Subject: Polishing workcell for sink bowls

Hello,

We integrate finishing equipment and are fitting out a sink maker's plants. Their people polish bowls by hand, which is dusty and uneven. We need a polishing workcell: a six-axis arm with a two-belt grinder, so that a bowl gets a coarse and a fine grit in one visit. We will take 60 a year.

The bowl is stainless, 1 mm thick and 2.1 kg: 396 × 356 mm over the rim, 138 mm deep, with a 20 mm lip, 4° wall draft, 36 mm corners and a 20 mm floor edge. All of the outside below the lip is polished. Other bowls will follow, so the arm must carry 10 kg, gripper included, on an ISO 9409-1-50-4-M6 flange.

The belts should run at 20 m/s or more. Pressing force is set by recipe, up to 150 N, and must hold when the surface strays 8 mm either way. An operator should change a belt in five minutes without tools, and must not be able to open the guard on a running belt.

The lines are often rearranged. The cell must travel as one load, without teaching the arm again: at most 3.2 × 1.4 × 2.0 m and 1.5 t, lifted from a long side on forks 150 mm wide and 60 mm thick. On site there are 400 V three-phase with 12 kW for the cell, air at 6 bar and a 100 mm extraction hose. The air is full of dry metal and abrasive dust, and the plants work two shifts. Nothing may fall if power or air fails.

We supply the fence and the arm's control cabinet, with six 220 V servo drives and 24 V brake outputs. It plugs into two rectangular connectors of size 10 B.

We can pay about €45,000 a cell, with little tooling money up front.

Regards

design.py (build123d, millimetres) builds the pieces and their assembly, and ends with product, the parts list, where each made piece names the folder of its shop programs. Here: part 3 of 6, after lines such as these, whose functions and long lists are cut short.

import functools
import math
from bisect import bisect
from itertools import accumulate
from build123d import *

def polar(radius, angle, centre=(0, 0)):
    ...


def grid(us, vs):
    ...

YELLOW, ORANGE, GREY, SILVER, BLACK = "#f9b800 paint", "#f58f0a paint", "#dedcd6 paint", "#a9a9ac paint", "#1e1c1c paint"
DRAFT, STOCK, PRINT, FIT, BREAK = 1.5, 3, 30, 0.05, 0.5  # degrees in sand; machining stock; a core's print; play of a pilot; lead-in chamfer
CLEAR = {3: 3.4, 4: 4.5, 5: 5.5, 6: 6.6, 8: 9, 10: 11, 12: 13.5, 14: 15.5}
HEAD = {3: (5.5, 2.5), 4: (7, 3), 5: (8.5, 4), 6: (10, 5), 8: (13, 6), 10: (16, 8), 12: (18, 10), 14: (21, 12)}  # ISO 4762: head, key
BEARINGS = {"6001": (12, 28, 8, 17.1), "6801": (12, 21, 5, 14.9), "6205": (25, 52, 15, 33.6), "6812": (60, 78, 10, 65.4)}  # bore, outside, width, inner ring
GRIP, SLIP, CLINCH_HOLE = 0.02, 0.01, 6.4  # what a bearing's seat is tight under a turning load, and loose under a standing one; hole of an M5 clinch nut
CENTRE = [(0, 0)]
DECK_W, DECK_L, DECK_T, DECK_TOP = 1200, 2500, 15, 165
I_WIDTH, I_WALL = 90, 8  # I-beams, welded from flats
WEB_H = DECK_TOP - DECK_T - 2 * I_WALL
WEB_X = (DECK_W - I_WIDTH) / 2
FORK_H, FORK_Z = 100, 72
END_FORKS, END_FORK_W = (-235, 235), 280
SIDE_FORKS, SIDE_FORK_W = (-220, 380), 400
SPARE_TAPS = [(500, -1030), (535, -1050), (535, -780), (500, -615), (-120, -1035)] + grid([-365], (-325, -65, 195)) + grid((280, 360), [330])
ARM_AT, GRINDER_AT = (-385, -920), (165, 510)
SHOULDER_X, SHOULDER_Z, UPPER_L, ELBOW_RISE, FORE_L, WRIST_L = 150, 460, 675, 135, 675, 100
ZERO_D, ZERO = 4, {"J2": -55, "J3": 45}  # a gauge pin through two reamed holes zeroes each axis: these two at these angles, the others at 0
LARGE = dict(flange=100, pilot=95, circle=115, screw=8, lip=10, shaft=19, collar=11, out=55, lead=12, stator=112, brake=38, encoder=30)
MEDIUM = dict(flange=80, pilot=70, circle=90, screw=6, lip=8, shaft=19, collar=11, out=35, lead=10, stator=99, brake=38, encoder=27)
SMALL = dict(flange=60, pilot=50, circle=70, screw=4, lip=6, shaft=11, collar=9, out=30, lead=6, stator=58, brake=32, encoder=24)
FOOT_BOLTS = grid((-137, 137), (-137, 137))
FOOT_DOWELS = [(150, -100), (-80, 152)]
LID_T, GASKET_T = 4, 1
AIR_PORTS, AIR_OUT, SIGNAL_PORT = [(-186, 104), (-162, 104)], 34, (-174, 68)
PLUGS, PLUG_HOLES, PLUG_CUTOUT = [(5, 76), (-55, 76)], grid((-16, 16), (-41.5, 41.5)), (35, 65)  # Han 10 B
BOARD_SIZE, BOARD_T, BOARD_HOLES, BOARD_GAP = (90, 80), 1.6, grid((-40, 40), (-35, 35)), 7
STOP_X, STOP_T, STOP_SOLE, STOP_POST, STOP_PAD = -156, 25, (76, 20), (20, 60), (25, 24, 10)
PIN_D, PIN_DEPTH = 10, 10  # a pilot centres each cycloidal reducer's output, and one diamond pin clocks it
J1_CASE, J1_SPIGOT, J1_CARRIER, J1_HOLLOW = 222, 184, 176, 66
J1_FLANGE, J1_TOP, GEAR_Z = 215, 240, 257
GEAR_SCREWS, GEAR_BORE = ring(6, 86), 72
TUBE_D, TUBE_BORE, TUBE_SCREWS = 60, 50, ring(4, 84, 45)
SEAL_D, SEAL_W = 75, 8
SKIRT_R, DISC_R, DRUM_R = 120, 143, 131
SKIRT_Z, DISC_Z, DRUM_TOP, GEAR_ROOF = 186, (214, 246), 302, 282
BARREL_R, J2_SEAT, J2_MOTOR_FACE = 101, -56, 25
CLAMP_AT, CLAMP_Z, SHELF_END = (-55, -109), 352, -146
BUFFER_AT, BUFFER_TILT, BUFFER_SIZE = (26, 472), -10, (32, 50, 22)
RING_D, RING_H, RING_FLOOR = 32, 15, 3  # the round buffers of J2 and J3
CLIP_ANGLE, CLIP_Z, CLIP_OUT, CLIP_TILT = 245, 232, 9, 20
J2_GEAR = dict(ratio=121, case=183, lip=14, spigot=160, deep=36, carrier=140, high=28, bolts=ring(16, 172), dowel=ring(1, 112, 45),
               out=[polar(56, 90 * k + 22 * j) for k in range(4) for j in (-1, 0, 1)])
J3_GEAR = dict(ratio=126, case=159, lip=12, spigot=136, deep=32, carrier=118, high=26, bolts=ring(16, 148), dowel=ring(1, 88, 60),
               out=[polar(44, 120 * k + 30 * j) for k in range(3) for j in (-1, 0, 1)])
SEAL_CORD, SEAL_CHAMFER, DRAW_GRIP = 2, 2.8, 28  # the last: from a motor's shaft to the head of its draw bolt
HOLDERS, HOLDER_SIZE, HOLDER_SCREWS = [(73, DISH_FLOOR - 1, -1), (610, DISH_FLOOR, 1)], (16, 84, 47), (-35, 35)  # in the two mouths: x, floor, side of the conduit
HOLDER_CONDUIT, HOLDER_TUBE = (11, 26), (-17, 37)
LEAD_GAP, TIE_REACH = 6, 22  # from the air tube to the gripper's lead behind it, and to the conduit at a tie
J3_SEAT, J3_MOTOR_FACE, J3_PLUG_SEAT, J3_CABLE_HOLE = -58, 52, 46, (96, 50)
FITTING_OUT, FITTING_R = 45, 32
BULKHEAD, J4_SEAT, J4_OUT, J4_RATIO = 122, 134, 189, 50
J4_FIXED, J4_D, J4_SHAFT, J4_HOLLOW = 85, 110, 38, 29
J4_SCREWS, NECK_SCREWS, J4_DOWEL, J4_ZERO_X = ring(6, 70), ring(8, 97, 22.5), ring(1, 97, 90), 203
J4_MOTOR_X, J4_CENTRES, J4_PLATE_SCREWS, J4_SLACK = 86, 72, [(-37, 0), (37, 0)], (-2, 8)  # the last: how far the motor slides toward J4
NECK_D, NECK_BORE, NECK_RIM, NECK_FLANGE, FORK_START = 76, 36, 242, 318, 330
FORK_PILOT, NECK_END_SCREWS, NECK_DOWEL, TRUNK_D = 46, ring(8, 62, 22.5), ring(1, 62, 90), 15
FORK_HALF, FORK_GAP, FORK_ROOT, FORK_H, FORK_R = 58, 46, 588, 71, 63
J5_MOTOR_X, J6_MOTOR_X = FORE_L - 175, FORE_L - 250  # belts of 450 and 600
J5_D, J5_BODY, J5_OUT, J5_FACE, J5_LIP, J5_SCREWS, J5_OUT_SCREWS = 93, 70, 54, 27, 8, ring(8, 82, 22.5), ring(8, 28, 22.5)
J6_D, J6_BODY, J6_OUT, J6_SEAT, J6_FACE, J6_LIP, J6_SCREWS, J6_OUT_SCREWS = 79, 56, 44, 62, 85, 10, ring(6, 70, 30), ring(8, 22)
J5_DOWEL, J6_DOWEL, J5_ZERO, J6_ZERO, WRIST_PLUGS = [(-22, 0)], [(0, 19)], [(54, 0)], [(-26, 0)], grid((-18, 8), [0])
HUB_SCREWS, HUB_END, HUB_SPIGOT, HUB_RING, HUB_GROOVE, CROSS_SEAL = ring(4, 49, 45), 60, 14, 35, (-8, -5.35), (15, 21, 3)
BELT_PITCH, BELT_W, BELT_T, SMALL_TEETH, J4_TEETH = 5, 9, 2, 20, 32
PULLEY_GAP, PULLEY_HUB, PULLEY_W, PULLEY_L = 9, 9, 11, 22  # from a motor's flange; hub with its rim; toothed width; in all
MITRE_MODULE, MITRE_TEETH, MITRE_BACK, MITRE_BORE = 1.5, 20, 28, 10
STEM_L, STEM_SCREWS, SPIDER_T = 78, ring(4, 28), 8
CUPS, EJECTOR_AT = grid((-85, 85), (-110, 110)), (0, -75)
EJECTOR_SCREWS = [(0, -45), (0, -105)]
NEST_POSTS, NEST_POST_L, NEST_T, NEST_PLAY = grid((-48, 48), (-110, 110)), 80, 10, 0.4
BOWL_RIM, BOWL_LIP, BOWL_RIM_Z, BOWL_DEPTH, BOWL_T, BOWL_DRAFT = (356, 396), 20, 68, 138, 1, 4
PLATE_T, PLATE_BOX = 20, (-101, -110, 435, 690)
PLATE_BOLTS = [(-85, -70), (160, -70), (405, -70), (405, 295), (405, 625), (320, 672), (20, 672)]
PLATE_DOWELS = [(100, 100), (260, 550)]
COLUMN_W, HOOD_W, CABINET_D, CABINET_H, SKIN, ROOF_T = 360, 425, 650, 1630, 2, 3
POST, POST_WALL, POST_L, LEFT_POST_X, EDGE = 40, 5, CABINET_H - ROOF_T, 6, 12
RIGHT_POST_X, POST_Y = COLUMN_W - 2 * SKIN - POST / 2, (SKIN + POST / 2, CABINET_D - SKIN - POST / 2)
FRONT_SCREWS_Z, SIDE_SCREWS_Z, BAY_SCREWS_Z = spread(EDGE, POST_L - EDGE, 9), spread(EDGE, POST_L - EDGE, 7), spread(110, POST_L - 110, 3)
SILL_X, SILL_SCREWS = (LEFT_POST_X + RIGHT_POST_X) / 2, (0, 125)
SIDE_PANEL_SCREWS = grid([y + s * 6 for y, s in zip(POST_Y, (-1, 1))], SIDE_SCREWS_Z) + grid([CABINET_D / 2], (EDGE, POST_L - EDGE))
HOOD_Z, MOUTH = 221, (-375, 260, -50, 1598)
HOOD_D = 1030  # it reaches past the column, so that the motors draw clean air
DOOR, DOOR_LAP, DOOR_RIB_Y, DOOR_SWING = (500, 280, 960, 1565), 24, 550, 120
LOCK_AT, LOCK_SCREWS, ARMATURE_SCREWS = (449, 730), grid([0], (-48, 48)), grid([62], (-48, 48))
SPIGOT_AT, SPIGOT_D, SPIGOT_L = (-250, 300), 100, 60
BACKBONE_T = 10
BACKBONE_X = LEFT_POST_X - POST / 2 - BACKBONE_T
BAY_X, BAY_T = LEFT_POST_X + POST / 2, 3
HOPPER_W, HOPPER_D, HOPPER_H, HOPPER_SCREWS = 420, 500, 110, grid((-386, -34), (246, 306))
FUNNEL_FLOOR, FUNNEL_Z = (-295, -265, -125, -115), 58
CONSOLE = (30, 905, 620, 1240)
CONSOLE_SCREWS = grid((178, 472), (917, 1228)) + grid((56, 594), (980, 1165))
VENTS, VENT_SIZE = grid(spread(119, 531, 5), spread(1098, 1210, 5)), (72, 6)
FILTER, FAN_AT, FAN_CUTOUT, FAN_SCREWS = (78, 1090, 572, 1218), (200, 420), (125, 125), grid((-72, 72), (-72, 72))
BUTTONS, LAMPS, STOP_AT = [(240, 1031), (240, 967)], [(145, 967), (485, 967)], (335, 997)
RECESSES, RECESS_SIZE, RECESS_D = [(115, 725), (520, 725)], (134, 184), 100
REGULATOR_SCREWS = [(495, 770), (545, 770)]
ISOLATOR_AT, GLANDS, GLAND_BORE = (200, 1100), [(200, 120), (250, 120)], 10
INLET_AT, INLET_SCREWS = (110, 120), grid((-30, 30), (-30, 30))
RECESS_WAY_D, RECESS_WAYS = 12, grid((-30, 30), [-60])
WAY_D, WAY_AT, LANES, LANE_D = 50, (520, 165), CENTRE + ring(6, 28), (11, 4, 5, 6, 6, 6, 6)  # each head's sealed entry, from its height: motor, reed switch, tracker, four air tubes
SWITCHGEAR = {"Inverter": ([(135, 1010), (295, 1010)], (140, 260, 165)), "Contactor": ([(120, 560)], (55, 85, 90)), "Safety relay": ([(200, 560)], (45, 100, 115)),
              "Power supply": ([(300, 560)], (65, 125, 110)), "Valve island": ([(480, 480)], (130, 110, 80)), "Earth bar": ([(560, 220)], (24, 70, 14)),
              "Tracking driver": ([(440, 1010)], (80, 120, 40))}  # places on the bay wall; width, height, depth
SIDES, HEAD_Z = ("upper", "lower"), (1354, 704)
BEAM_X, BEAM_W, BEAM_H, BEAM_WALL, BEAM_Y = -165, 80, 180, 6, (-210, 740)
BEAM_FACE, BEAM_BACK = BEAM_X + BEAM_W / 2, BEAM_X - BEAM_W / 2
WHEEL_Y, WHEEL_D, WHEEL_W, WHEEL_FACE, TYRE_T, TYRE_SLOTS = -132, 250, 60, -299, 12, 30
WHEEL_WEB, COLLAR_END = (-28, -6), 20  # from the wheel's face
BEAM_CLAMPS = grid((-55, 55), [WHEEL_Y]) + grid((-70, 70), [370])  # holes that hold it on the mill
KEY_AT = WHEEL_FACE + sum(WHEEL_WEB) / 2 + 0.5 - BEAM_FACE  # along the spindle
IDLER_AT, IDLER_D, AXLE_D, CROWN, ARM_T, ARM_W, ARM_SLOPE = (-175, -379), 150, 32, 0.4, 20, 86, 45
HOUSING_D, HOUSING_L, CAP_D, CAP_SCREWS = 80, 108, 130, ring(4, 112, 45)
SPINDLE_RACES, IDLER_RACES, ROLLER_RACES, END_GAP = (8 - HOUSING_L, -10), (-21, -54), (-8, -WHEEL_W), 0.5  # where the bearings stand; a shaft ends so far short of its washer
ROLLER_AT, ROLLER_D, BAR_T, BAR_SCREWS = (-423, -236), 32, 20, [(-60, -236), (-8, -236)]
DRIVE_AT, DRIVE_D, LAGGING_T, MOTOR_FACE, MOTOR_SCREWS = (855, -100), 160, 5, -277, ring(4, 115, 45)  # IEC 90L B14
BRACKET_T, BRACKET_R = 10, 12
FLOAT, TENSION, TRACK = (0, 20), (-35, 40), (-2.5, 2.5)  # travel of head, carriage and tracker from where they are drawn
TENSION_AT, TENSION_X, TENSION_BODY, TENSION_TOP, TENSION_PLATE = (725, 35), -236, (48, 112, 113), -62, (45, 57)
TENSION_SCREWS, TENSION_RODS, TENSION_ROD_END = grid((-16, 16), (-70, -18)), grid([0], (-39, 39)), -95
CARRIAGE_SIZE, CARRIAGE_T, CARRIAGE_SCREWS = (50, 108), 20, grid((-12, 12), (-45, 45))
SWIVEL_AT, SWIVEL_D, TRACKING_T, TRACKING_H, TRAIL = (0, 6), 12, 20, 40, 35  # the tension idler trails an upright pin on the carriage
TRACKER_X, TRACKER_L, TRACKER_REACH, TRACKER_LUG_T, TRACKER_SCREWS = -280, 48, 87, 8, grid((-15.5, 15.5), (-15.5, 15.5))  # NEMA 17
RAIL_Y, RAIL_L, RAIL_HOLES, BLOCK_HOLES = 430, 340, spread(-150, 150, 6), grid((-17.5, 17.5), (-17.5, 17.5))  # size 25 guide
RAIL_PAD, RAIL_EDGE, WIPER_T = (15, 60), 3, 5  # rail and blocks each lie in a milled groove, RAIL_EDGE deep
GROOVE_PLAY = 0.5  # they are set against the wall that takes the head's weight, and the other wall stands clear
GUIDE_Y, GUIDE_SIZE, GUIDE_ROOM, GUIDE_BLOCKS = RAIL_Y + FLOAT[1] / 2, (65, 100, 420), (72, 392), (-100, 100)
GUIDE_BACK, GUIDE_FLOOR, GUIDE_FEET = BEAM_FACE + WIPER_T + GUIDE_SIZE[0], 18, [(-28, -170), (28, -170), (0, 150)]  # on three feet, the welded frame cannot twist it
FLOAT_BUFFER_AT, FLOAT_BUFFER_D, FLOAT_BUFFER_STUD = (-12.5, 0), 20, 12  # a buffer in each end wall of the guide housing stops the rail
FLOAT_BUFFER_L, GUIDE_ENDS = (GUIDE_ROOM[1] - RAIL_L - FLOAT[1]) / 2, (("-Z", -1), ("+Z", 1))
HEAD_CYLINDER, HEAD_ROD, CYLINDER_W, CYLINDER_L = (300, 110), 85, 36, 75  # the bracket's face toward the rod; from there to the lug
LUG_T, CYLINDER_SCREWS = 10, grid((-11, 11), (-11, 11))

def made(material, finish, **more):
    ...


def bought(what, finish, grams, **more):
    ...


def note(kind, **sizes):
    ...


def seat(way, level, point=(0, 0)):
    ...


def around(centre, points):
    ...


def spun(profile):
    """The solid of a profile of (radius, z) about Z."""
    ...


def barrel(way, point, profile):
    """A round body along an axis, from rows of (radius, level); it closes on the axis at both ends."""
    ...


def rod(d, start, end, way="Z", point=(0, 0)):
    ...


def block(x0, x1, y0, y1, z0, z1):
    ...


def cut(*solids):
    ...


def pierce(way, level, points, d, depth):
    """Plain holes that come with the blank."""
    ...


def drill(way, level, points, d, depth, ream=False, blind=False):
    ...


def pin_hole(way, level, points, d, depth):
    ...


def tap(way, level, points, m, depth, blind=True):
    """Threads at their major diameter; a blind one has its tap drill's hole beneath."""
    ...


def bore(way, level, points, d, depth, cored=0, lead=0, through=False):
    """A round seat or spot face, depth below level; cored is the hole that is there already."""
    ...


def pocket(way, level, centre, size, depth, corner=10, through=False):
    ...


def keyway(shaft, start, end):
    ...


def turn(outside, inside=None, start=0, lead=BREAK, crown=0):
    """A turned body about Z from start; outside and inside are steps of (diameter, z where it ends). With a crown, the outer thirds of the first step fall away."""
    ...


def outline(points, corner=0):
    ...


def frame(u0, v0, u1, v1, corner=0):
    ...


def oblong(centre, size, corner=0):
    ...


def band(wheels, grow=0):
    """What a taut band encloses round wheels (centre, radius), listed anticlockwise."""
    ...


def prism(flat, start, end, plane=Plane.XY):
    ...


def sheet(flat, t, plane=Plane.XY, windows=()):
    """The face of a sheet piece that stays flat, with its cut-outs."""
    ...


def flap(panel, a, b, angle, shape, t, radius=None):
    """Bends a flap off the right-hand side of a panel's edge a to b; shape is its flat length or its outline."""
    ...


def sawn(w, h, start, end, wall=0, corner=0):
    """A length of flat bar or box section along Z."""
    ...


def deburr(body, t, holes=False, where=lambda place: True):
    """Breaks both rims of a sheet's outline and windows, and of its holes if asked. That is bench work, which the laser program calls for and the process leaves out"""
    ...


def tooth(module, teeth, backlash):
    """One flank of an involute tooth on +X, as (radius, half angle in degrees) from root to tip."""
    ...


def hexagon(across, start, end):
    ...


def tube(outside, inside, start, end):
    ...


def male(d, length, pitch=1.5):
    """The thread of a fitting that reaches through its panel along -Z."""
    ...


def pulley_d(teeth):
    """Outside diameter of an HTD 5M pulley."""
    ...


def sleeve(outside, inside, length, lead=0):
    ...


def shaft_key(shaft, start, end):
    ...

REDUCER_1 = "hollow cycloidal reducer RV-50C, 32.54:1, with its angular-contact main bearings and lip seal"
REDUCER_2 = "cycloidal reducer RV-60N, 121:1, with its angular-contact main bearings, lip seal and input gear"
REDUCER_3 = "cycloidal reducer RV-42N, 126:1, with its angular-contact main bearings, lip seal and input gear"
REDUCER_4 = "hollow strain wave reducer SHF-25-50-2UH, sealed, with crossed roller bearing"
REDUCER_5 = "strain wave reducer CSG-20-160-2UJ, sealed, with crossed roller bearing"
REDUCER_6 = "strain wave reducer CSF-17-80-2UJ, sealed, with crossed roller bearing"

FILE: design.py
@bought(REDUCER_1, "steel", 1000)
def make_j1_reducer_input():
    with BuildPart() as p:
        turn([(100, 214.9), (96, GEAR_Z), (GEAR_BORE, GEAR_Z + 4)], [(J1_HOLLOW, GEAR_Z + 4)], start=205.1, lead=0)
        tap("+Z", GEAR_Z, GEAR_SCREWS, 6, 12)
    return p.part


def cycloid_case(gear):
    """Seat on z = 0, output toward +Z."""
    d, end = gear["carrier"], gear["high"] - 6
    with BuildPart() as p:
        turn([(gear["spigot"], 0), (gear["case"], gear["lip"]), (gear["spigot"], end)], [(d - 5.9, 12 - gear["deep"]), (d - 13.9, 4), (d + 0.1, end)], start=-gear["deep"], lead=0)
        pierce("+Z", gear["lip"], gear["bolts"], CLEAR[6], gear["lip"])
    return p.part


def cycloid_carrier(gear):
    d = gear["carrier"]
    with BuildPart() as p:
        turn([(d - 6, 11.9 - gear["deep"]), (d - 14, 4.1), (d, gear["high"])], [(38, -16), (30.1, 13), (0, gear["high"])], start=1 - gear["deep"], lead=0)
        tap("+Z", gear["high"], gear["out"], 10, 23)
        pin_hole("+Z", gear["high"], gear["dowel"], PIN_D, PIN_DEPTH)
    return p.part


def cycloid_input(size, motor_face):
    """The input gear. A bolt through it draws it against the collar of a motor whose flange lies at motor_face."""
    start, tip = motor_face + size["collar"], motor_face + size["out"] + 1
    with BuildPart() as p:
        turn([(size["shaft"] + 13, tip + 4), (24, 0.1), (30, 11.9)], [(size["shaft"] + 0.02, tip), (CLEAR[6], tip - 1 + DRAW_GRIP), (11, 11.9)], start=start, lead=0)
        keyway(size["shaft"], start, tip)
    return p.part


@bought(REDUCER_2, YELLOW, 3600)
def make_j2_reducer_case():
    return cycloid_case(J2_GEAR)


@bought(REDUCER_2, "steel", 5300)
def make_j2_reducer_carrier():
    return cycloid_carrier(J2_GEAR)


@bought(REDUCER_2, "steel", 400)
def make_j2_reducer_input():
    return cycloid_input(LARGE, J2_SEAT - J2_MOTOR_FACE)


@bought(REDUCER_3, YELLOW, 2500)
def make_j3_reducer_case():
    return cycloid_case(J3_GEAR)


@bought(REDUCER_3, "steel", 3800)
def make_j3_reducer_carrier():
    return cycloid_carrier(J3_GEAR)


@bought(REDUCER_3, "steel", 400)
def make_j3_reducer_input():
    return cycloid_input(MEDIUM, J3_SEAT - J3_MOTOR_FACE)


@bought(REDUCER_4, "steel", 800)
def make_j4_circular_spline():
    """z runs forward from its seat."""
    with BuildPart() as p:
        turn([(J4_FIXED, 30), (78, 38), (86, 46)], [(J4_SHAFT + 0.1, 16), (60.1, 28), (J4_SHAFT + 0.1, 46)], lead=0)
        tap("-Z", 0, J4_SCREWS, 5, 11)
    return p.part


@bought(REDUCER_4, "steel", 950)
def make_j4_flexspline():
    end = J4_OUT - J4_SEAT
    with BuildPart() as p:
        turn([(J4_D, end), (J4_FIXED, end + 2.5)], [(78.1, 37.9), (86.1, 46.1), (J4_SHAFT + 0.1, end + 2.5)], start=30.1, lead=0)
        tap("+Z", end, NECK_SCREWS, 5, 11)
        pin_hole("+Z", end, J4_DOWEL, 5, 8)
    return p.part


@bought(REDUCER_4, "steel", 350)
def make_j4_wave_generator():
    with BuildPart() as p:
        turn([(J4_SHAFT, 16.1), (60, 27.9), (J4_SHAFT, 56)], [(J4_HOLLOW, 56)], start=J4_MOTOR_X + PULLEY_GAP - J4_SEAT, lead=0)
        cut(block(J4_SHAFT / 2 - 0.5, J4_SHAFT, -10, 10, -50, -30))  # flat for the set screw
    return p.part


@bought(REDUCER_5, "steel", 520)
def make_j5_circular_spline():
    """z runs outward from the wrist's centre."""
    with BuildPart() as p:
        turn([(J5_BODY, FORK_HALF), (J5_D, FORK_HALF + J5_LIP)], [(J5_OUT + 0.1, 38), (62.1, 46), (46.1, 58), (SMALL["shaft"] + 0.1, FORK_HALF + J5_LIP)], start=J5_FACE + 4, lead=0)
        pierce("+Z", FORK_HALF + J5_LIP, J5_SCREWS, CLEAR[5], J5_LIP)
    return p.part


@bought(REDUCER_5, "steel", 380)
def make_j5_flexspline():
    with BuildPart() as p:
        turn([(J5_OUT, 38.1), (62, 45.9), (46, 57.5)], [(0, 46), (44.1, 57.5)], start=J5_FACE, lead=0)
        tap("-Z", J5_FACE, J5_OUT_SCREWS, 5, 9)
        pin_hole("-Z", J5_FACE, J5_DOWEL, 4, 6)
    return p.part


@bought(REDUCER_5, "steel", 110)
def make_j5_wave_generator():
    end = FORK_HALF + SMALL["out"]
    with BuildPart() as p:
        turn([(44, 57.9), (SMALL["shaft"], end)], start=46.1, lead=0)
        add(shaft_key(SMALL["shaft"], FORK_HALF + PULLEY_GAP, end - 1))
    return p.part


@bought(REDUCER_6, YELLOW, 380)
def make_j6_circular_spline():
    """z runs forward from the wrist's centre."""
    with BuildPart() as p:
        turn([(J6_BODY, J6_SEAT), (J6_D, J6_SEAT + J6_LIP), (62, J6_FACE - 3)], [(MITRE_BORE + 0.1, 52), (40.1, 68), (52.1, 76), (J6_OUT + 0.1, J6_FACE - 3)], start=J6_SEAT - 22, lead=0)
        pierce("+Z", J6_SEAT + J6_LIP, J6_SCREWS, CLEAR[4], J6_LIP)
        pin_hole("+Z", J6_FACE - 3, [(v, -u) for u, v in J6_ZERO], ZERO_D, 3)
    return p.part


@bought(REDUCER_6, "steel", 250)
def make_j6_flexspline():
    with BuildPart() as p:
        turn([(40, 68.1), (52, 75.9), (J6_OUT, J6_FACE)], [(38.1, 64), (0, J6_FACE)], start=52.5, lead=0)
        tap("+Z", J6_FACE, J6_OUT_SCREWS, 4, 9)
        pin_hole("+Z", J6_FACE, J6_DOWEL, 3, 5)
    return p.part


@bought(REDUCER_6, "steel", 70)
def make_j6_wave_generator():
    with BuildPart() as p:
        turn([(MITRE_BORE, MITRE_BACK), (14, J6_SEAT - 22.1), (MITRE_BORE, 52.1), (38, 63.9)], start=13, lead=0)
        cut(block(MITRE_BORE / 2 - 0.5, MITRE_BORE, -5, 5, 19.5, 26.5))  # flat for the set screw
    return p.part


@bought("hardened mitre gear, module 1.5, 20 teeth, bore 10", "steel", 45, material="steel C45")
def make_mitre_gear():
    """The cones' apex is the origin; the first tooth lies on +X."""
    pitch, toe, lean = MITRE_MODULE * MITRE_TEETH / 2, 0.72, math.sqrt(0.5)
    flank = [polar(r, a) for r, a in tooth(MITRE_MODULE, MITRE_TEETH / lean, 0.2)]
    flank.insert(0, (flank[0][0] - 0.5, flank[0][1]))
    heel = [(pitch + (u - pitch / lean) * lean, v, pitch - (u - pitch / lean) * lean) for u, v in flank + [(u, -v) for u, v in flank[::-1]]]
    one = Solid.make_loft([Wire.make_polygon([Vector(q) * f for q in heel]) for f in (toe, 1)], True)
    root = 1.25 * MITRE_MODULE * lean
    with BuildPart() as p:
        add(spun([(0, toe * (pitch + root) + 1), (toe * (pitch - root) - 1, toe * (pitch + root) + 1), (toe * (pitch - root), toe * (pitch + root)), (pitch - root, pitch + root), (11, pitch + 4), (11, MITRE_BACK), (0, MITRE_BACK)]))
        add([Rot(0, 0, 360 * k / MITRE_TEETH) * one for k in range(MITRE_TEETH)])
        cut(rod(MITRE_BORE + 0.02, 0, MITRE_BACK))
        tap("+X", 11, [(0, 23)], 4, 6.5, blind=False)
    return p.part


def loop(wheels, thickness, width):
    with BuildPart() as p:
        with BuildSketch() as run:
            add(band(wheels, thickness))
            add(band(wheels), mode=Mode.SUBTRACT)
        extrude(run.sketch, width / 2, both=True)
    return p.part


def toothed_belt(centres, teeth=SMALL_TEETH):
    return loop([((0, 0), pulley_d(teeth) / 2), ((centres, 0), pulley_d(SMALL_TEETH) / 2)], BELT_T, BELT_W)


@bought("toothed belt HTD 275-5M-9", "black rubber", 10, material="rubber CR")
def make_j4_belt():
    return toothed_belt(J4_CENTRES, J4_TEETH)


@bought("toothed belt HTD 450-5M-9", "black rubber", 16, material="rubber CR")
def make_j5_belt():
    return toothed_belt(FORE_L - J5_MOTOR_X)


@bought("toothed belt HTD 600-5M-9", "black rubber", 21, material="rubber CR")
def make_j6_belt():
    return toothed_belt(FORE_L - J6_MOTOR_X)


@bought("parallel key DIN 6885 A 4x4x18", "steel", 2, material="steel C45")
def make_cross_key():
    with BuildPart() as p:
        extrude(oblong((0, 0), (4, 18), 1.99), 4)
    return p.part


@bought("parallel key DIN 6885 A 8x7x18", "steel", 7, material="steel C45")
def make_wheel_key():
    with BuildPart() as p:
        extrude(oblong((0, 0), (8, 18), 3.99), 7)
    return p.part


def grommet(hole, wall, lanes):
    """It fills a hole in a wall whose face is z = 0; its rear lip snaps out behind the wall. lanes: the place and size of each lead that it seals."""
    with BuildPart() as p:
        add(barrel("Z", (0, 0), [(hole / 2, -wall - 2), (hole / 2 + 0.8, -wall), (hole / 2, -wall), (hole / 2, 0), (hole / 2 + 3, 0), (hole / 2 + 3, 3)]))
        cut(*(rod(d, -wall - 2, 3, point=at) for at, d in lanes))
    return p.part


@bought("rubber cable bush for a 50 mm bore", "black rubber", 8, material="rubber NBR")
def make_tube_bush():
    with BuildPart() as p:
        turn([(TUBE_BORE + 0.5, 0), (TUBE_BORE + 6, 3)], [(TUBE_BORE - 3.5, 3)], start=-12, lead=0)
    return p.part


@bought("seven-way cable entry grommet, IP65, for a 50 mm hole in 10 mm plate", "black rubber", 32, material="rubber NBR")
def make_backbone_grommet():
    return grommet(WAY_D, BACKBONE_T, zip(LANES, LANE_D))


@bought("seven-way cable entry grommet, IP65, for a 50 mm hole in 3 mm sheet", "black rubber", 18, material="rubber NBR")
def make_bay_grommet():
    return grommet(WAY_D, BAY_T, zip(LANES, LANE_D))


@bought("rubber grommet for a 12 mm hole in 2 mm sheet", "black rubber", 1, material="rubber NBR")
def make_air_grommet():
    return grommet(RECESS_WAY_D, SKIN, [((0, 0), 8)])

def lip_seal(shaft, outside, width, wall):
    with BuildPart() as p:
        add(spun([(shaft / 2, 0), (shaft / 2 + wall, 0), (shaft / 2 + 1.5 * wall, width - wall), (outside / 2 - wall, width - wall), (outside / 2 - wall, 0), (outside / 2, 0), (outside / 2, width), (shaft / 2 + 0.75 * wall, width)]))
    return p.part


@bought("rotary shaft seal 60x75x8 NBR", "black rubber", 25, material="rubber NBR")
def make_tube_seal():
    return lip_seal(TUBE_D, SEAL_D, SEAL_W, 2)


@bought("rotary shaft seal 15x21x3 NBR", "black rubber", 2, material="rubber NBR")
def make_cross_seal():
    shaft, seat_d, width = CROSS_SEAL
    return lip_seal(shaft, seat_d + FIT, width, 0.8)


@bought("split rubber cable grip for a 15 mm cable in a 36 mm bore", "black rubber", 16, material="rubber NBR")
def make_harness_grip():
    return sleeve(NECK_BORE + 0.5, TRUNK_D, 16)


def ring_buffer():
    with BuildPart() as p:
        turn([(RING_D, RING_H)], [(12.2, RING_FLOOR), (HEAD[12][0] + 0.2, RING_H)], lead=0)
    return p.part


@bought("polyurethane buffer ring 32x15 on a steel cup, 90 Shore A", "#d8b878 plastic", 25, material="TPU")
def make_horn_buffer():
    return ring_buffer()


@bought("polyurethane buffer ring 32x15 on a steel cup, 90 Shore A, yellow", YELLOW, 25, material="TPU")
def make_ring_buffer():
    return ring_buffer()


@bought("polyurethane buffer pad 25x24x10, 90 Shore A", "black plastic", 7, material="TPU")
def make_j1_pad():
    with BuildPart() as p:
        extrude(oblong((0, 0), STOP_PAD[:2], 2), STOP_PAD[2])
    return p.part


@bought("adhesive clip for an 8 mm tube and a 4 mm lead", "black plastic", 3, material="PA6")
def make_tube_clip():
    """Its pad lies on the turret's rim; x runs outward from J1."""
    with BuildPart() as p:
        add(block(DISC_R - 2, DISC_R + CLIP_OUT + 6, -7, 7, -11, 7))
        cut(rod(8.2, -7, 7, "Y", (DISC_R + CLIP_OUT, 0)), rod(4.4, -7, 7, "Y", (DISC_R + CLIP_OUT, -LEAD_GAP)), Rot(-CLIP_TILT, 0, 0) * rod(2 * DISC_R, -30, 30))
    return p.part


@bought("cable tie 200x4.8", "white plastic", 2, material="PA6", flexible=True)
def make_cable_tie():
    """Round the conduit on Z, and the air tube and its lead beside it."""
    held = [((0, 0), 17), ((TIE_REACH, 0), 4), ((TIE_REACH, LEAD_GAP), 2)]
    with BuildPart() as p:
        add([prism(band(held, 1.3), -2.4, 2.4), block(-23, -17, -3, 3, -3.5, 3.5), block(-50, -23, -0.6, 0.6, -2.4, 2.4)])
        cut(prism(band(held), -4, 4))
    return p.part


@bought("polyurethane buffer block 50x32x22 with steel back", "black plastic", 90, material="TPU")
def make_j2_buffer():
    with BuildPart() as p:
        extrude(oblong((0, 0), BUFFER_SIZE[:2], 3), BUFFER_SIZE[2])
        pierce("+Z", BUFFER_SIZE[2], grid([0], (-13, 13)), 11, 10)
        pierce("+Z", BUFFER_SIZE[2], grid([0], (-13, 13)), CLEAR[6], BUFFER_SIZE[2])
    return p.part


@bought("conduit clamp NW29 with lid", "black plastic", 120, material="PA6-GF30")
def make_conduit_clamp():
    """The conduit runs along X."""
    high = CLAMP_Z - DRUM_TOP
    with BuildPart() as p:
        add([prism(oblong((0, 0), (38, 70), 6), 0, 10), prism(oblong((0, 0), (30, 40), 4), 0, 2 * high - 8), rod(56, -22, 22, "X", (0, high)), rod(16, -33, 0, "Y", (0, high))])
        cut(rod(37, -22, 22, "X", (0, high)))
        for y in (-27, 27):
            cut(rod(11, 10, 2 * high, point=(0, y)), rod(CLEAR[6], 0, 10, point=(0, y)))
    return p.part


@bought("split conduit holder NW29 with a way for an 8 mm tube", "black plastic", 55, material="PA6-GF30")
def make_conduit_holder():
    """The conduit runs along X."""
    thick, width, high = HOLDER_SIZE
    with BuildPart() as p:
        add(prism(outline([(-width / 2, 0), (width / 2, 0), (width / 2, high - 14), (width / 2 - 14, high), (14 - width / 2, high), (-width / 2, high - 14)], 3), -thick / 2, thick / 2, Plane.YZ))
        pierce("+X", thick / 2, [HOLDER_CONDUIT], 36, thick)
        pierce("+X", thick / 2, [HOLDER_TUBE], 11, thick)
        pierce("+X", thick / 2, around(HOLDER_TUBE, [(0, -LEAD_GAP)]), 6, thick)
        pierce("+Z", high, grid([0], HOLDER_SCREWS), 10, high - 16)
        pierce("+Z", high, grid([0], HOLDER_SCREWS), CLEAR[5], high)
    return p.part


@bought("conduit elbow fitting NW29, M40, with cable grip and lock nut", "black plastic", 90, material="PA6", threads=male(40, 10))
def make_conduit_fitting():
    """The panel's face is z = 0."""
    with BuildPart() as p:
        turn([(40, 0), (58, 8), (50, 26), (39, FITTING_OUT)], [(31, FITTING_OUT)], start=-10, lead=0)
        with BuildSketch(Plane.XY.offset(FITTING_OUT)) as wall:
            Circle(19.5)
            Circle(15.5, mode=Mode.SUBTRACT)
        revolve(wall.sketch, Axis((0, -FITTING_R, FITTING_OUT), (1, 0, 0)), 90)
        add(seat("-Y", -FITTING_R, (0, FITTING_OUT + FITTING_R)) * tube(42, 35, 0, 16))
    return p.part


@bought("power and signal inlet, bulkhead connector Han 10 B with modular plug insert (4 poles of 40 A, 8 of 16 A and 12 of 10 A, 400 V; or 51 for signals) and two levers", "#8f9188 paint", 260, material="aluminium A380")
def make_base_connector():
    with BuildPart() as p:
        add([prism(oblong((0, 0), (43, 93), 4), 0, 4), prism(oblong((0, 0), (43, 73), 5), 0, 28), prism(oblong((0, 0), (33, 62), 3), -14, 0)])
        cut(prism(oblong((0, 0), (36, 66), 3), 14, 28))
        for y in (-21, -7, 7, 21):  # the insert's modules
            add(prism(oblong((0, y), (28, 12), 1), 14, 30))
            pierce("+Z", 30, grid((-8, 0, 8), [y]), 4, 8)
        for s in (-1, 1):  # levers
            add([prism(oblong((0, s * 50), (22, 10), 2), 20, 30), prism(oblong((0, s * 41), (14, 12)), 20, 24)])
        pierce("+Z", 4, PLUG_HOLES, CLEAR[4], 4)
    return p.part


def bulkhead(thread, across, out, bore_d, wall=LID_T):
    """A fitting through a panel whose face is z = 0, with its hexagon in front."""
    with BuildPart() as p:
        add([rod(thread, -wall - 12, out), hexagon(across, 0, 6)])
        cut(rod(bore_d, -wall - 12, out))
    return p.part


@bought("bulkhead push-in fitting for 8 mm tube, M14", "#2f7fd0 plastic", 25, material="brass C360", threads=male(14, 14))
def make_air_fitting():
    return bulkhead(14, 17, AIR_OUT, 8.2)


@bought("in-line air shut-off valve with plug-in stem, for 8 mm tube", "#2f7fd0 plastic", 20, material="PBT-GF30")
def make_air_cock():
    with BuildPart() as p:
        turn([(8.25, 0), (10, 12), (18, 42), (13, 56)], [(6, 56)], start=-16, lead=0)
    return p.part


@bought("round signal socket, 12-pole, M20", "blackened steel", 40, material="zinc", threads=male(20, 14))
def make_signal_socket():
    return bulkhead(20, 24, 22, 14)


@bought("spacer sleeve 6x3.2x7", "white plastic", 1, material="PA6")
def make_board_spacer():
    with BuildPart() as p:
        turn([(6, BOARD_GAP)], [(3.2, BOARD_GAP)], lead=0)
    return p.part


@bought("vacuum cup 50 mm NBR on a hollow M12 stem with push-in fitting", "steel", 110, material="aluminium 6061-T6", threads=[{"male": True, "d": 12, "pitch": 1.75, "from": [0, 0, 0], "to": [0, 0, -16]}])
def make_vacuum_cup():
    """z = 0 bears on the plate; the lip lies on the bowl."""
    lip = BOWL_RIM_Z + BOWL_DEPTH - BOWL_T - STEM_L - SPIDER_T
    with BuildPart() as p:
        add([spun([(3.1, -30), (5, -30), (5, -16), (6, -16), (6, 0), (7, 0), (7, lip - 22), (13, lip - 22), (13, lip - 12), (25, lip - 1), (25, lip), (23, lip), (3.1, lip - 10)]), hexagon(17, 0, 6).cut(rod(8, 0, 6))])
    return p.part


@bought("compact vacuum ejector with 24 V suction and blow-off valves, vacuum switch, check valve, silencer and four 6 mm ports", "white plastic", 190, material="PBT-GF30")
def make_ejector():
    with BuildPart() as p:
        add([prism(oblong((0, 0), (22, 76), 3), 0, 26), rod(18, -72, -36, "Y", (0, 15)), rod(6, 20, 30, point=(LEAD_GAP + 1, 19))])
        pierce("+Z", 26, around((0, -EJECTOR_AT[1]), EJECTOR_SCREWS), CLEAR[4], 26)
    return p.part


@bought("hexagon spacer post 13x80, M6 at both ends", "aluminium", 28, material="aluminium 6061-T6")
def make_nest_post():
    with BuildPart() as p:
        add(hexagon(13, 0, NEST_POST_L))
        tap("-Z", 0, CENTRE, 6, 14)
        tap("+Z", NEST_POST_L, CENTRE, 6, 14)
    return p.part


@bought("large washer ISO 7093 for M6, 6.4x18x1.6", "zinc steel", 3, material="mild steel S235")
def make_nest_washer():
    with BuildPart() as p:
        add(tube(18, 6.4, 0, 1.6))
    return p.part


@bought("stainless sink bowl 396x356x138, the workpiece", "stainless steel", 2100, material="stainless steel 304", prop=True)
def make_bowl():
    (length, width), t = BOWL_RIM, BOWL_T
    def form(inset, depth):
        drawn = Solid.extrude_taper(oblong((0, 0), (length - 2 * (BOWL_LIP + inset), width - 2 * (BOWL_LIP + inset)), 36 - inset), Vector(0, 0, depth), BOWL_DRAFT)
        return drawn.fillet(20 - inset, drawn.edges().group_by(Axis.Z)[-1])
    with BuildPart() as p:
        extrude(oblong((0, 0), BOWL_RIM, 8), 2 * t)
        add(form(0, BOWL_DEPTH))
        cut(form(t, BOWL_DEPTH - t))
    return p.part


# ======== Base
def under_foot(points):
    return around(ARM_AT, [(-y, x) for x, y in points])


@made("mild steel S235", "steel")
def make_deck():
    with BuildPart() as p:
        sheet(oblong((0, 0), (DECK_W, DECK_L), 3), DECK_T)
        pierce("+Z", DECK_T, grid((20 - DECK_W / 2, DECK_W / 2 - 20), (30 - DECK_L / 2, DECK_L / 2 - 30)), 16, DECK_T)
        tap("+Z", DECK_T, under_foot(FOOT_BOLTS), 14, DECK_T, blind=False)
        drill("+Z", DECK_T, under_foot(FOOT_DOWELS) + around(GRINDER_AT, PLATE_DOWELS), 10, DECK_T, ream=True)
        tap("+Z", DECK_T, around(GRINDER_AT, PLATE_BOLTS) + SPARE_TAPS, 12, DECK_T, blind=False)
        deburr(p, DECK_T, holes=True)
    return p.part


def web(length, forks, width):
    with BuildPart() as p:
        sheet(oblong((0, 0), (length, WEB_H)), I_WALL, windows=[oblong((u, FORK_Z - I_WALL - WEB_H / 2), (width, FORK_H), 4) for u in forks])
        deburr(p, I_WALL)
    return p.part


@made("mild steel S235", SILVER)
def make_side_web():
    return web(DECK_L, SIDE_FORKS, SIDE_FORK_W)


@made("mild steel S235", SILVER)
def make_cross_web():
    return web(2 * WEB_X - I_WALL, END_FORKS, END_FORK_W)


@made("mild steel S235", SILVER)
def make_side_flange():
    with BuildPart() as p:
        sawn(I_WIDTH, I_WALL, -DECK_L / 2, DECK_L / 2)
    return p.part


@made("mild steel S235", SILVER)
def make_cross_flange():
    with BuildPart() as p:
        sawn(I_WIDTH, I_WALL, I_WIDTH - DECK_W / 2, DECK_W / 2 - I_WIDTH)
    return p.part


# ======== Grinder: frame and skin
def front(y):
    """The plane of a panel whose back lies at y; it grows toward the viewer."""
    return Plane.XZ.offset(-y)


@made("mild steel S235", GREY)
def make_foot_plate():
    with BuildPart() as p:
        sheet(frame(*PLATE_BOX, 4), PLATE_T)
        drill("+Z", PLATE_T, PLATE_BOLTS, CLEAR[12], PLATE_T)
        drill("+Z", PLATE_T, PLATE_DOWELS, 10, PLATE_T, ream=True)
        deburr(p, PLATE_T)
    return p.part


def post(start, end):
    sawn(POST, POST, start, end, POST_WALL, 1.5 * POST_WALL)


@made("mild steel S235", GREY)
def make_left_post():
    with BuildPart() as p:
        post(0, POST_L)
        tap("-Y", -POST / 2, grid([EDGE - LEFT_POST_X], FRONT_SCREWS_Z), 5, POST_WALL, blind=False)
        tap("+X", POST / 2, grid([6], BAY_SCREWS_Z), 5, POST_WALL, blind=False)
    return p.part


@made("mild steel S235", GREY)
def make_right_post():
    with BuildPart() as p:
        post(0, POST_L)
        tap("+X", POST / 2, grid([-6], SIDE_SCREWS_Z), 5, POST_WALL, blind=False)
    return p.part


@made("mild steel S235", GREY)
def make_side_rail():
    half = (POST_Y[1] - POST_Y[0] - POST) / 2
    with BuildPart() as p:
        post(-half, half)
        tap("+X", POST / 2, [(EDGE - POST / 2, 0)], 5, POST_WALL, blind=False)
    return p.part


@made("mild steel S235", GREY)
def make_sill():
    half = (RIGHT_POST_X - LEFT_POST_X - POST) / 2
    with BuildPart() as p:
        post(-half, half)
        tap("+X", POST / 2, grid([POST / 2 - EDGE], SILL_SCREWS), 5, POST_WALL, blind=False)
    return p.part


@made("mild steel S235", GREY)
def make_roof():
    with BuildPart() as p:
        wall = BACKBONE_X + BACKBONE_T
        sheet(outline([(-HOOD_W, 0), (COLUMN_W, 0), (COLUMN_W, CABINET_D), (wall, CABINET_D), (wall, HOOD_D), (-HOOD_W, HOOD_D)], 4), ROOF_T)
        deburr(p, ROOF_T)
    return p.part


def entries():
    return [(WAY_AT[0], z + WAY_AT[1]) for z in HEAD_Z]


@made("mild steel S235", GREY)
def make_backbone():  # the hood's right wall; the motors' fan ends stand out through it
    y, z = DRIVE_AT
    with BuildSketch() as motor_way:
        add(band([((y + end, z), 93) for end in FLOAT]))
        add(frame(y - 47, z, y + FLOAT[1] + 47, z + 140, 5))
    with BuildPart() as p:
        sheet(frame(SKIN, HOOD_Z, HOOD_D - SKIN, POST_L), BACKBONE_T, Plane.YZ, [Pos(0, height) * motor_way.sketch for height in HEAD_Z])
        pierce("+X", BACKBONE_T, entries(), WAY_D, BACKBONE_T)
        pierce("+X", BACKBONE_T, [(GUIDE_Y + v, height - u) for height in HEAD_Z for u, v in GUIDE_FEET], CLEAR[12], BACKBONE_T)
        deburr(p, BACKBONE_T)
    return p.part


@made("mild steel S235", GREY)
def make_guide_foot():
    return sleeve(30, CLEAR[12], BACKBONE_X - GUIDE_BACK)


@made("steel DC01", GREY)
def make_hood():
    edge, leg = 2 * SKIN, HOOD_W - 2 * SKIN
    with BuildPart() as p:
        wall = sheet(frame(edge, HOOD_Z, HOOD_D - edge, POST_L), SKIN, Plane.YZ.offset(-HOOD_W), [frame(*DOOR, 15)])
        flap(wall, (edge, POST_L), (edge, HOOD_Z), 90, leg, SKIN)
        flap(wall, (HOOD_D - edge, HOOD_Z), (HOOD_D - edge, POST_L), 90, leg + BACKBONE_X + BACKBONE_T, SKIN)
        cut(prism(frame(*MOUTH, 3), 0, SKIN, front(SKIN)))
        pierce("+Y", HOOD_D, [SPIGOT_AT], SPIGOT_D - 4, SKIN)
        drill("-X", -HOOD_W, around(LOCK_AT, LOCK_SCREWS), CLINCH_HOLE, SKIN)
        drill("-Y", 0, HOPPER_SCREWS, CLINCH_HOLE, SKIN)
        deburr(p, SKIN)
    return p.part


@made("steel DC01", GREY)
def make_hood_floor():
    with BuildPart() as p:
        sheet(frame(SKIN - HOOD_W, SKIN, BACKBONE_X, HOOD_D - SKIN, SKIN), SKIN)
    return p.part


@made("mild steel S235", GREY)
def make_spigot():  # for the dust extractor's hose
    with BuildPart() as p:
        note("saw", d=SPIGOT_D, wall=2, start=0, end=SPIGOT_L)
        add(tube(SPIGOT_D, SPIGOT_D - 4, 0, SPIGOT_L))
    return p.part


@made("steel DC01", GREY)
def make_door():  # a hinged guard, locked while a belt runs
    y0, z0, y1, z1 = DOOR
    with BuildPart() as p:
        sheet(frame(y0 - DOOR_LAP, z0 - DOOR_LAP, y1 + DOOR_LAP, z1 + DOOR_LAP, 8), SKIN, Plane.YZ)
        drill("+X", SKIN, around(LOCK_AT, ARMATURE_SCREWS), CLINCH_HOLE, SKIN)
        deburr(p, SKIN)
    return p.part


@made("mild steel S235", GREY)
def make_door_rib():
    with BuildPart() as p:
        sawn(20, 60, DOOR[1] + 10, DOOR[3] - 10, 2, 3)
    return p.part


def column_face(windows=()):
    """An orange face of the column, on z = 0, with the return that the side panel covers."""
    end = COLUMN_W - 3 * SKIN
    panel = sheet(frame(1, 1, end, POST_L - 1), SKIN, windows=windows)
    return flap(panel, (end, 1), (end, POST_L - 1), -90, 30, SKIN)


def face_screws(way):
    return grid([EDGE], FRONT_SCREWS_Z) + [(SILL_X + way * x, EDGE) for x in SILL_SCREWS]


def column_panel(way):
    with BuildPart() as p:
        column_face([oblong((FAN_AT[0], POST_L - FAN_AT[1]), FAN_CUTOUT, 3)] * (way < 0))
        pierce("+Z", SKIN, face_screws(1) if way > 0 else [(x, POST_L - z) for x, z in face_screws(-1)], 6, SKIN)
        pierce("+X", COLUMN_W - SKIN, grid(SIDE_SCREWS_Z, [6 - POST / 2]), 7, SKIN)
        if way < 0:
            pierce("+Z", SKIN, [(ISOLATOR_AT[0], POST_L - ISOLATOR_AT[1])], 22.4, SKIN)
            pierce("+Z", SKIN, [(x, POST_L - z) for x, z in GLANDS], 20.2, SKIN)
            pierce("+Z", SKIN, [(INLET_AT[0], POST_L - INLET_AT[1])], 58, SKIN)
            drill("+Z", SKIN, [(x, POST_L - z) for x, z in around(INLET_AT, INLET_SCREWS) + around(FAN_AT, FAN_SCREWS)], CLINCH_HOLE, SKIN)
        deburr(p, SKIN)
    return p.part


@made("steel DC01", ORANGE)
def make_front_panel():
    return column_panel(1)


@made("steel DC01", ORANGE)
def make_rear_panel():
    return column_panel(-1)


@made("steel DC01", ORANGE)
def make_side_panel():
    y0, z0, y1, z1 = CONSOLE
    with BuildPart() as p:
        sheet(frame(1, 1, CABINET_D - 1, POST_L - 1, 1), SKIN, Plane.YZ, [frame(y0 + 38, z0 + 22, y1 - 38, z1 - 21, 6)] + [oblong(at, RECESS_SIZE, 1) for at in RECESSES])
        pierce("+X", SKIN, SIDE_PANEL_SCREWS, 6, SKIN)
        drill("+X", SKIN, CONSOLE_SCREWS, CLINCH_HOLE, SKIN)
        deburr(p, SKIN)
    return p.part


@made("steel DC01", ORANGE)
def make_console():
    with BuildPart() as p:
        sheet(frame(*CONSOLE, 12), SKIN, Plane.YZ, [oblong(at, VENT_SIZE, 2.9) for at in VENTS])
        pierce("+X", SKIN, CONSOLE_SCREWS, 6, SKIN)
        pierce("+X", SKIN, BUTTONS + LAMPS + [STOP_AT], 22.4, SKIN)
        deburr(p, SKIN)
    return p.part


@made("steel DC01", ORANGE)
def make_recess():
    """A tray that opens toward +Z."""
    u, v = (size / 2 - SKIN for size in RECESS_SIZE)
    corners = [(-u, -v), (u, -v), (u, v), (-u, v)]
    with BuildPart() as p:
        floor = sheet(outline(corners), SKIN)
        for a, b in zip(corners, corners[1:] + corners[:1]):
            inset = [[c + (e - c) * f / math.dist(a, b) for c, e in zip(a, b)] for f in (1, math.dist(a, b) - 1)]
            flap(floor, *inset, 90, RECESS_D - 2 * SKIN, SKIN)
        pierce("+Z", SKIN, RECESS_WAYS, RECESS_WAY_D, SKIN)
        drill("+Z", SKIN, around([-c for c in RECESSES[1]], REGULATOR_SCREWS), CLINCH_HOLE, SKIN)
    return p.part


def switchgear_screws():
    return [(y, z + s * (high / 2 + 7)) for places, (_, high, _) in SWITCHGEAR.values() for y, z in places for s in (-1, 1)]


def bay_screws():
    return grid((POST_Y[0] + 6, POST_Y[1] - 6), BAY_SCREWS_Z)


@made("galvanised steel DX51D", "zinc steel")
def make_bay_wall():  # shuts the dust out of the column and carries the switchgear
    half = [(POST + 3, POST - EDGE), (POST + 3, POST + 1), (EDGE, POST + 1), (EDGE, POST_L - POST + EDGE)]
    with BuildPart() as p:
        sheet(outline(half + [(CABINET_D - y, z) for y, z in half[::-1]], 4), BAY_T, Plane.YZ)
        pierce("+X", BAY_T, bay_screws(), 6, BAY_T)
        pierce("+X", BAY_T, entries(), WAY_D, BAY_T)
        drill("+X", BAY_T, switchgear_screws(), CLINCH_HOLE, BAY_T)
    return p.part


@made("steel DC01", GREY)
def make_hopper_rim():
    """One half, about the hopper's middle. The seam in front is ground flush, as the brake takes no U so deep"""
    half, right, side = HOPPER_H / 2, HOPPER_W / 2 - 2 * SKIN, HOPPER_D - 4 * SKIN
    with BuildPart() as p:
        wall = sheet(frame(0, -half, right, half), SKIN, front(SKIN - HOPPER_D))
        flap(flap(wall, (right, -half), (right, half), -90, side, SKIN), (side, 0), (side, HOPPER_H), -90, 40, SKIN)
        pierce("+Y", 0, around((HOPPER_W / 2, -HOOD_Z - half), HOPPER_SCREWS[2:]), 6, SKIN)
        deburr(p, SKIN)
    return p.part


def funnel_side(run):
    """Angle and flat length of a side that rises from the funnel's floor until its inner edge has come run outward."""
    rise = HOOD_Z - FUNNEL_Z - 2 * SKIN
    length = math.sqrt(run ** 2 + rise ** 2 - SKIN ** 2)
    return math.degrees(math.atan2(rise, run) + math.atan2(SKIN, length)), length


@made("steel DC01", GREY)
def make_funnel():
    x0, y0, x1, y1 = FUNNEL_FLOOR
    corners = [(x0, y0), (x1, y0), (x1, y1), (x0, y1)]
    runs = [y0 + HOPPER_D - 1, -1 - x1, -3 - y1, x0 + HOPPER_W - 1]  # front, right, back, left
    with BuildPart() as p:
        floor = sheet(outline(corners), SKIN, Plane.XY.offset(FUNNEL_Z))
        for k, (a, b) in enumerate(zip(corners, corners[1:] + corners[:1])):
            (angle, length), width = funnel_side(runs[k]), math.dist(a, b) - 1
            inset = [[c + (e - c) * f / (width + 1) for c, e in zip(a, b)] for f in (0.5, width + 0.5)]
            flap(floor, *inset, angle, outline([(0, 0), (length, 1.5 - runs[k - 1]), (length, width + runs[(k + 1) % 4] - 1.5), (0, width)]), SKIN)
        deburr(p, SKIN, where=lambda place: place.Z > FUNNEL_Z + 2 * SKIN)
    return p.part


# ======== Grinder: belt heads
@made("mild steel S235", GREY)
def make_motor_bracket():
    """An angle: one leg closes the beam's rear end and carries the tension cylinder, the other carries the motor."""
    (y, z), back, half = DRIVE_AT, BEAM_Y[1] + BRACKET_T, BEAM_H / 2
    top, low = ((MOTOR_FACE + BRACKET_R, z + dz) for dz in (70, -85))
    with BuildPart() as p:
        leg = sheet(outline([low, (BEAM_BACK, low[1]), (BEAM_FACE, -half), (BEAM_FACE, half), (BEAM_BACK, half), (BEAM_BACK, top[1]), top]), BRACKET_T, front(back))
        flap(leg, top, low, -90, y + 70 - back - BRACKET_R, BRACKET_T, BRACKET_R)
        pierce("+X", MOTOR_FACE, [DRIVE_AT], 95.3, BRACKET_T)
        drill("-X", MOTOR_FACE - BRACKET_T, around(DRIVE_AT, MOTOR_SCREWS), CLEAR[8], BRACKET_T)
        drill("-Y", BEAM_Y[1], around((TENSION_X, TENSION_TOP), TENSION_SCREWS), CLEAR[8], BRACKET_T)
    return p.part


@made("mild steel S235", GREY)
def make_cylinder_bracket():
    with BuildPart() as p:
        sheet(frame(-25, -CYLINDER_W / 2, BACKBONE_X - BEAM_X, 42), LUG_T)
        pierce("+Z", LUG_T, CENTRE, 14, LUG_T)
        drill("+Z", LUG_T, CYLINDER_SCREWS, 7, LUG_T)  # oversize, to bring the rod in line
    return p.part


@made("mild steel S235", GREY)
def make_beam_lug():
    with BuildPart() as p:
        sawn(40, LUG_T, BEAM_H / 2 - HEAD_CYLINDER[1], 14)
        drill("+Y", LUG_T / 2, CENTRE, 7, LUG_T)
    return p.part


@made("mild steel S235", GREY)
def make_carriage_lug():  # carries the tracker
    with BuildPart() as p:
        sheet(frame(-21, -21, TENSION_X + CARRIAGE_SIZE[0] / 2 - TRACKER_X, TRACKING_H / 2 + CARRIAGE_T - 2, 3), TRACKER_LUG_T)
        pierce("+Z", TRACKER_LUG_T, CENTRE, 22.4, TRACKER_LUG_T)
        drill("+Z", TRACKER_LUG_T, TRACKER_SCREWS, CLEAR[3], TRACKER_LUG_T)
    return p.part


@made("mild steel S235", GREY)
def make_beam():
    """Its length is z, its height y."""
    half, axis = BEAM_W / 2, (0, WHEEL_Y)
    with BuildPart() as p:
        sawn(BEAM_W, BEAM_H, *BEAM_Y, BEAM_WALL, 10)
        drill("+X", half, BEAM_CLAMPS, 7, BEAM_W)
        for x in (half, BEAM_WALL - half):
            bore("+X", x, [axis], HOUSING_D + FIT, BEAM_WALL, through=True)
        tap("+X", half, around(axis, CAP_SCREWS), 6, BEAM_WALL, blind=False)
        drill("+X", half, [(0, RAIL_Y + y) for y in RAIL_HOLES], 7, BEAM_WALL)  # room for the tap of the rail pad
    return p.part


@made("mild steel S235", GREY)
def make_rail_pad():  # its groove is milled once it is welded to the beam
    thick, width = RAIL_PAD
    with BuildPart() as p:
        sawn(thick, width, -RAIL_L / 2 - 10, RAIL_L / 2 + 10)
        pocket("+X", thick / 2, (GROOVE_PLAY / 2, 0), (23 + GROOVE_PLAY, RAIL_L + 40), RAIL_EDGE, 7.5)
        tap("+X", thick / 2 - RAIL_EDGE, grid([0], RAIL_HOLES), 6, thick - RAIL_EDGE, blind=False)
    return p.part


@made("aluminium 6061-T6", "aluminium")
def make_guide_housing():
    """A trough that seats both blocks, and shuts them and the rail off from the grit. It lies as the beam does."""
    deep, high, length = GUIDE_SIZE
    back, holes = deep / 2, [hole for y in GUIDE_BLOCKS for hole in around((0, y), BLOCK_HOLES)]
    with BuildPart() as p:
        sawn(deep, high, -length / 2, length / 2)
        pocket("-X", -back, (0, 0), GUIDE_ROOM, deep - GUIDE_FLOOR - RAIL_EDGE)
        pocket("-X", back - GUIDE_FLOOR - RAIL_EDGE, (-GROOVE_PLAY / 2, 0), (48 + GROOVE_PLAY, 320), RAIL_EDGE)
        bore("+X", back, holes, 11, 6.5)
        drill("+X", back, holes, CLEAR[6], GUIDE_FLOOR)
        tap("+X", back, GUIDE_FEET, 12, GUIDE_FLOOR + RAIL_EDGE, blind=False)
        for way, s in GUIDE_ENDS:
            tap(way, s * length / 2, [FLOAT_BUFFER_AT], 6, (length - GUIDE_ROOM[1]) / 2, blind=False)
    return p.part


@made("felt", "grey felt")
def make_guide_wiper():  # the beam slides on it
    with BuildPart() as p:
        sheet(oblong((0, 0), GUIDE_SIZE[1:], 3), WIPER_T, windows=[oblong((0, 0), GUIDE_ROOM, 10)])
    return p.part


@made("mild steel S235", GREY)
def make_beam_cap():
    with BuildPart() as p:
        sheet(oblong((0, 0), (BEAM_W, BEAM_H), 10), 4)
    return p.part


@made("mild steel S235", GREY)
def make_idler_arm():
    (y, z), half = IDLER_AT, ARM_W / 2
    top, shift = -20, half / math.sin(math.radians(ARM_SLOPE))
    reach = y + (top - z) / math.tan(math.radians(ARM_SLOPE))
    with BuildSketch() as blade:
        Polygon(polar(half, ARM_SLOPE + 90, IDLER_AT), polar(half, ARM_SLOPE - 90, IDLER_AT), (reach + shift, top), (reach - shift, top), align=None)
        with Locations(IDLER_AT):
            Circle(half)
    with BuildPart() as p:
        sheet(blade.sketch, ARM_T, Plane.YZ)
        drill("+X", ARM_T, [IDLER_AT], 20, ARM_T, ream=True)
        tap("+X", ARM_T, BAR_SCREWS, 8, ARM_T, blind=False)
        deburr(p, ARM_T)
    return p.part


@made("mild steel S235", GREY)
def make_carriage():
    with BuildPart() as p:
        sheet(oblong((0, 0), CARRIAGE_SIZE, 3), CARRIAGE_T)
        bore("+Z", CARRIAGE_T, CARRIAGE_SCREWS, 11, 7)
        drill("+Z", CARRIAGE_T, CARRIAGE_SCREWS, CLEAR[6], CARRIAGE_T)
        tap("+Z", CARRIAGE_T, [SWIVEL_AT], 10, CARRIAGE_T, blind=False)
    return p.part


@made("mild steel S235", "zinc steel")
def make_tracking_plate():  # it swivels about Z and steers the tension idler, until the belt runs true
    with BuildPart() as p:
        sheet(frame(-16, 0, TRAIL + 22, TRACKING_H, 3), TRACKING_T, Plane.YZ.offset(-TRACKING_T / 2))
        bore("-X", -TRACKING_T / 2, [(TRAIL, TRACKING_H / 2)], 20, 12)
        drill("-X", -TRACKING_T / 2, [(TRAIL, TRACKING_H / 2)], CLEAR[12], TRACKING_T)
        drill("+Z", TRACKING_H, CENTRE, SWIVEL_D, TRACKING_H, ream=True)
    return p.part


@made("steel C45", "steel")
def make_spindle_housing():
    """Its flange bears on z = 0, and its body reaches through the beam along -Z. The outer rings slide in."""
    _, seat_d, width, _ = BEARINGS["6205"]
    with BuildPart() as p:
        turn([(HOUSING_D, 0), (CAP_D, 8)], [(seat_d + SLIP, SPINDLE_RACES[0] + width), (45, SPINDLE_RACES[1]), (seat_d + SLIP, 8)], start=8 - HOUSING_L)
        drill("+Z", 8, CAP_SCREWS, CLEAR[6], 8)
    return p.part


@made("steel C45", "steel")
def make_spindle_cap():
    with BuildPart() as p:
        turn([(BEARINGS["6205"][1] - 0.1, 0), (CAP_D, 8)], [(44, 8)], start=-3)
        bore("+Z", 8, CAP_SCREWS, 11, 3)
        drill("+Z", 8, CAP_SCREWS, CLEAR[6], 8)
    return p.part


@made("steel C45", "steel")
def make_spindle():
    """z as for its housing."""
    (shaft, _, width, _), (near, far) = BEARINGS["6205"], SPINDLE_RACES
    start, end = WHEEL_FACE + WHEEL_WEB[0] + END_GAP - BEAM_FACE, far + width - END_GAP
    with BuildPart() as p:
        turn([(24.98, WHEEL_FACE + COLLAR_END - BEAM_FACE), (32, near), (shaft + GRIP / 2, near + width + 1), (shaft - 0.4, far - 1), (shaft + GRIP / 2, end)], start=start)
        pocket("+X", 12.5, (0, KEY_AT), (8, 18), 4, 3.99)
        tap("+Z", end, CENTRE, 8, 20)
        tap("-Z", start, CENTRE, 8, 20)
    return p.part


def spacer(code, races, outside):
    """Between two inner rings: the end screw clamps them through it, and not through their balls."""
    shaft, _, width, _ = BEARINGS[code]
    return sleeve(outside, shaft + 0.2, max(races) - min(races) - width)


@made("mild steel S235", "steel")
def make_spindle_spacer():
    return spacer("6205", SPINDLE_RACES, 31)


@made("mild steel S235", "steel")
def make_idler_spacer():
    return spacer("6205", IDLER_RACES, 31)


@made("mild steel S235", "steel")
def make_roller_spacer():
    return spacer("6001", ROLLER_RACES, 16)


@made("aluminium 6061-T6", "aluminium")
def make_contact_wheel():
    """Its face is z = 0."""
    d = WHEEL_D - 2 * TYRE_T
    with BuildPart() as p:
        turn([(d, 0)], [(d - 24, WHEEL_WEB[0]), (25, WHEEL_WEB[1]), (d - 24, 0)], start=-WHEEL_W, lead=1)
        keyway(25, *WHEEL_WEB)
    return p.part


@made("aluminium 6061-T6", "aluminium")
def make_wheel_collar():
    return sleeve(58, 25 + FIT, COLLAR_END - WHEEL_WEB[1], BREAK)

@made("aluminium 6061-T6", "aluminium")
def make_idler():
    (_, seat_d, width, _), (near, far) = BEARINGS["6205"], IDLER_RACES
    with BuildPart() as p:
        turn([(IDLER_D, 0)], [(IDLER_D - 20, far), (seat_d - GRIP, far + width), (45, near), (seat_d - GRIP, near + width), (IDLER_D - 20, 0)], start=-WHEEL_W, lead=1, crown=CROWN)
    return p.part


def axle(root):
    """It slides through the idler's bearings, and has a spigot in the face x = root of its arm; z = 0 is the idler's face."""
    (shaft, _, width, _), (near, far), end = BEARINGS["6205"], IDLER_RACES, root - WHEEL_FACE
    with BuildPart() as p:
        turn([(shaft - SLIP, near + width), (AXLE_D, end), (19.97, end + 11)], start=far + END_GAP)
        tap("-Z", far + END_GAP, CENTRE, 8, 20)
        tap("+Z", end + 11, CENTRE, 12, 24)
    return p.part


@made("steel C45", "steel")
def make_idler_axle():
    return axle(BEAM_BACK - ARM_T)


@made("steel C45", "steel")
def make_tension_axle():
    return axle(TENSION_X - TRACKING_T / 2)


@made("mild steel S235", "zinc steel")
def make_axle_washer():
    with BuildPart() as p:
        turn([(36, 20)], [(CLEAR[12], 6), (20, 20)], lead=0)
    return p.part


@made("aluminium 6061-T6", "aluminium")
def make_drive_wheel():
    hub, d = MOTOR_FACE - WHEEL_FACE, DRIVE_D - 2 * LAGGING_T
    with BuildPart() as p:
        turn([(d, 0), (50, hub)], [(d - 20, hub - 50.5), (24.02, hub)], start=-WHEEL_W, lead=1)
        keyway(24, hub - 50.5, hub)
    return p.part


@made("mild steel S235", "#cfc6ac paint")
def make_roller_bar():
    (y, z), end = ROLLER_AT, BAR_SCREWS[-1][0] + 18
    upper = [(y - 14, 14), (y + 85, 14), (y + 100, 22), (end, 22)]
    with BuildPart() as p:
        sheet(outline([(u, z - v) for u, v in upper] + [(u, z + v) for u, v in upper[::-1]], 5), BAR_T, Plane.YZ)
        drill("+X", BAR_T, BAR_SCREWS + [ROLLER_AT], CLEAR[8], BAR_T)
        drill("+X", BAR_T, [(y + 235, z), (y + 265, z)], 12, BAR_T)  # further places for the bar
        deburr(p, BAR_T)
    return p.part
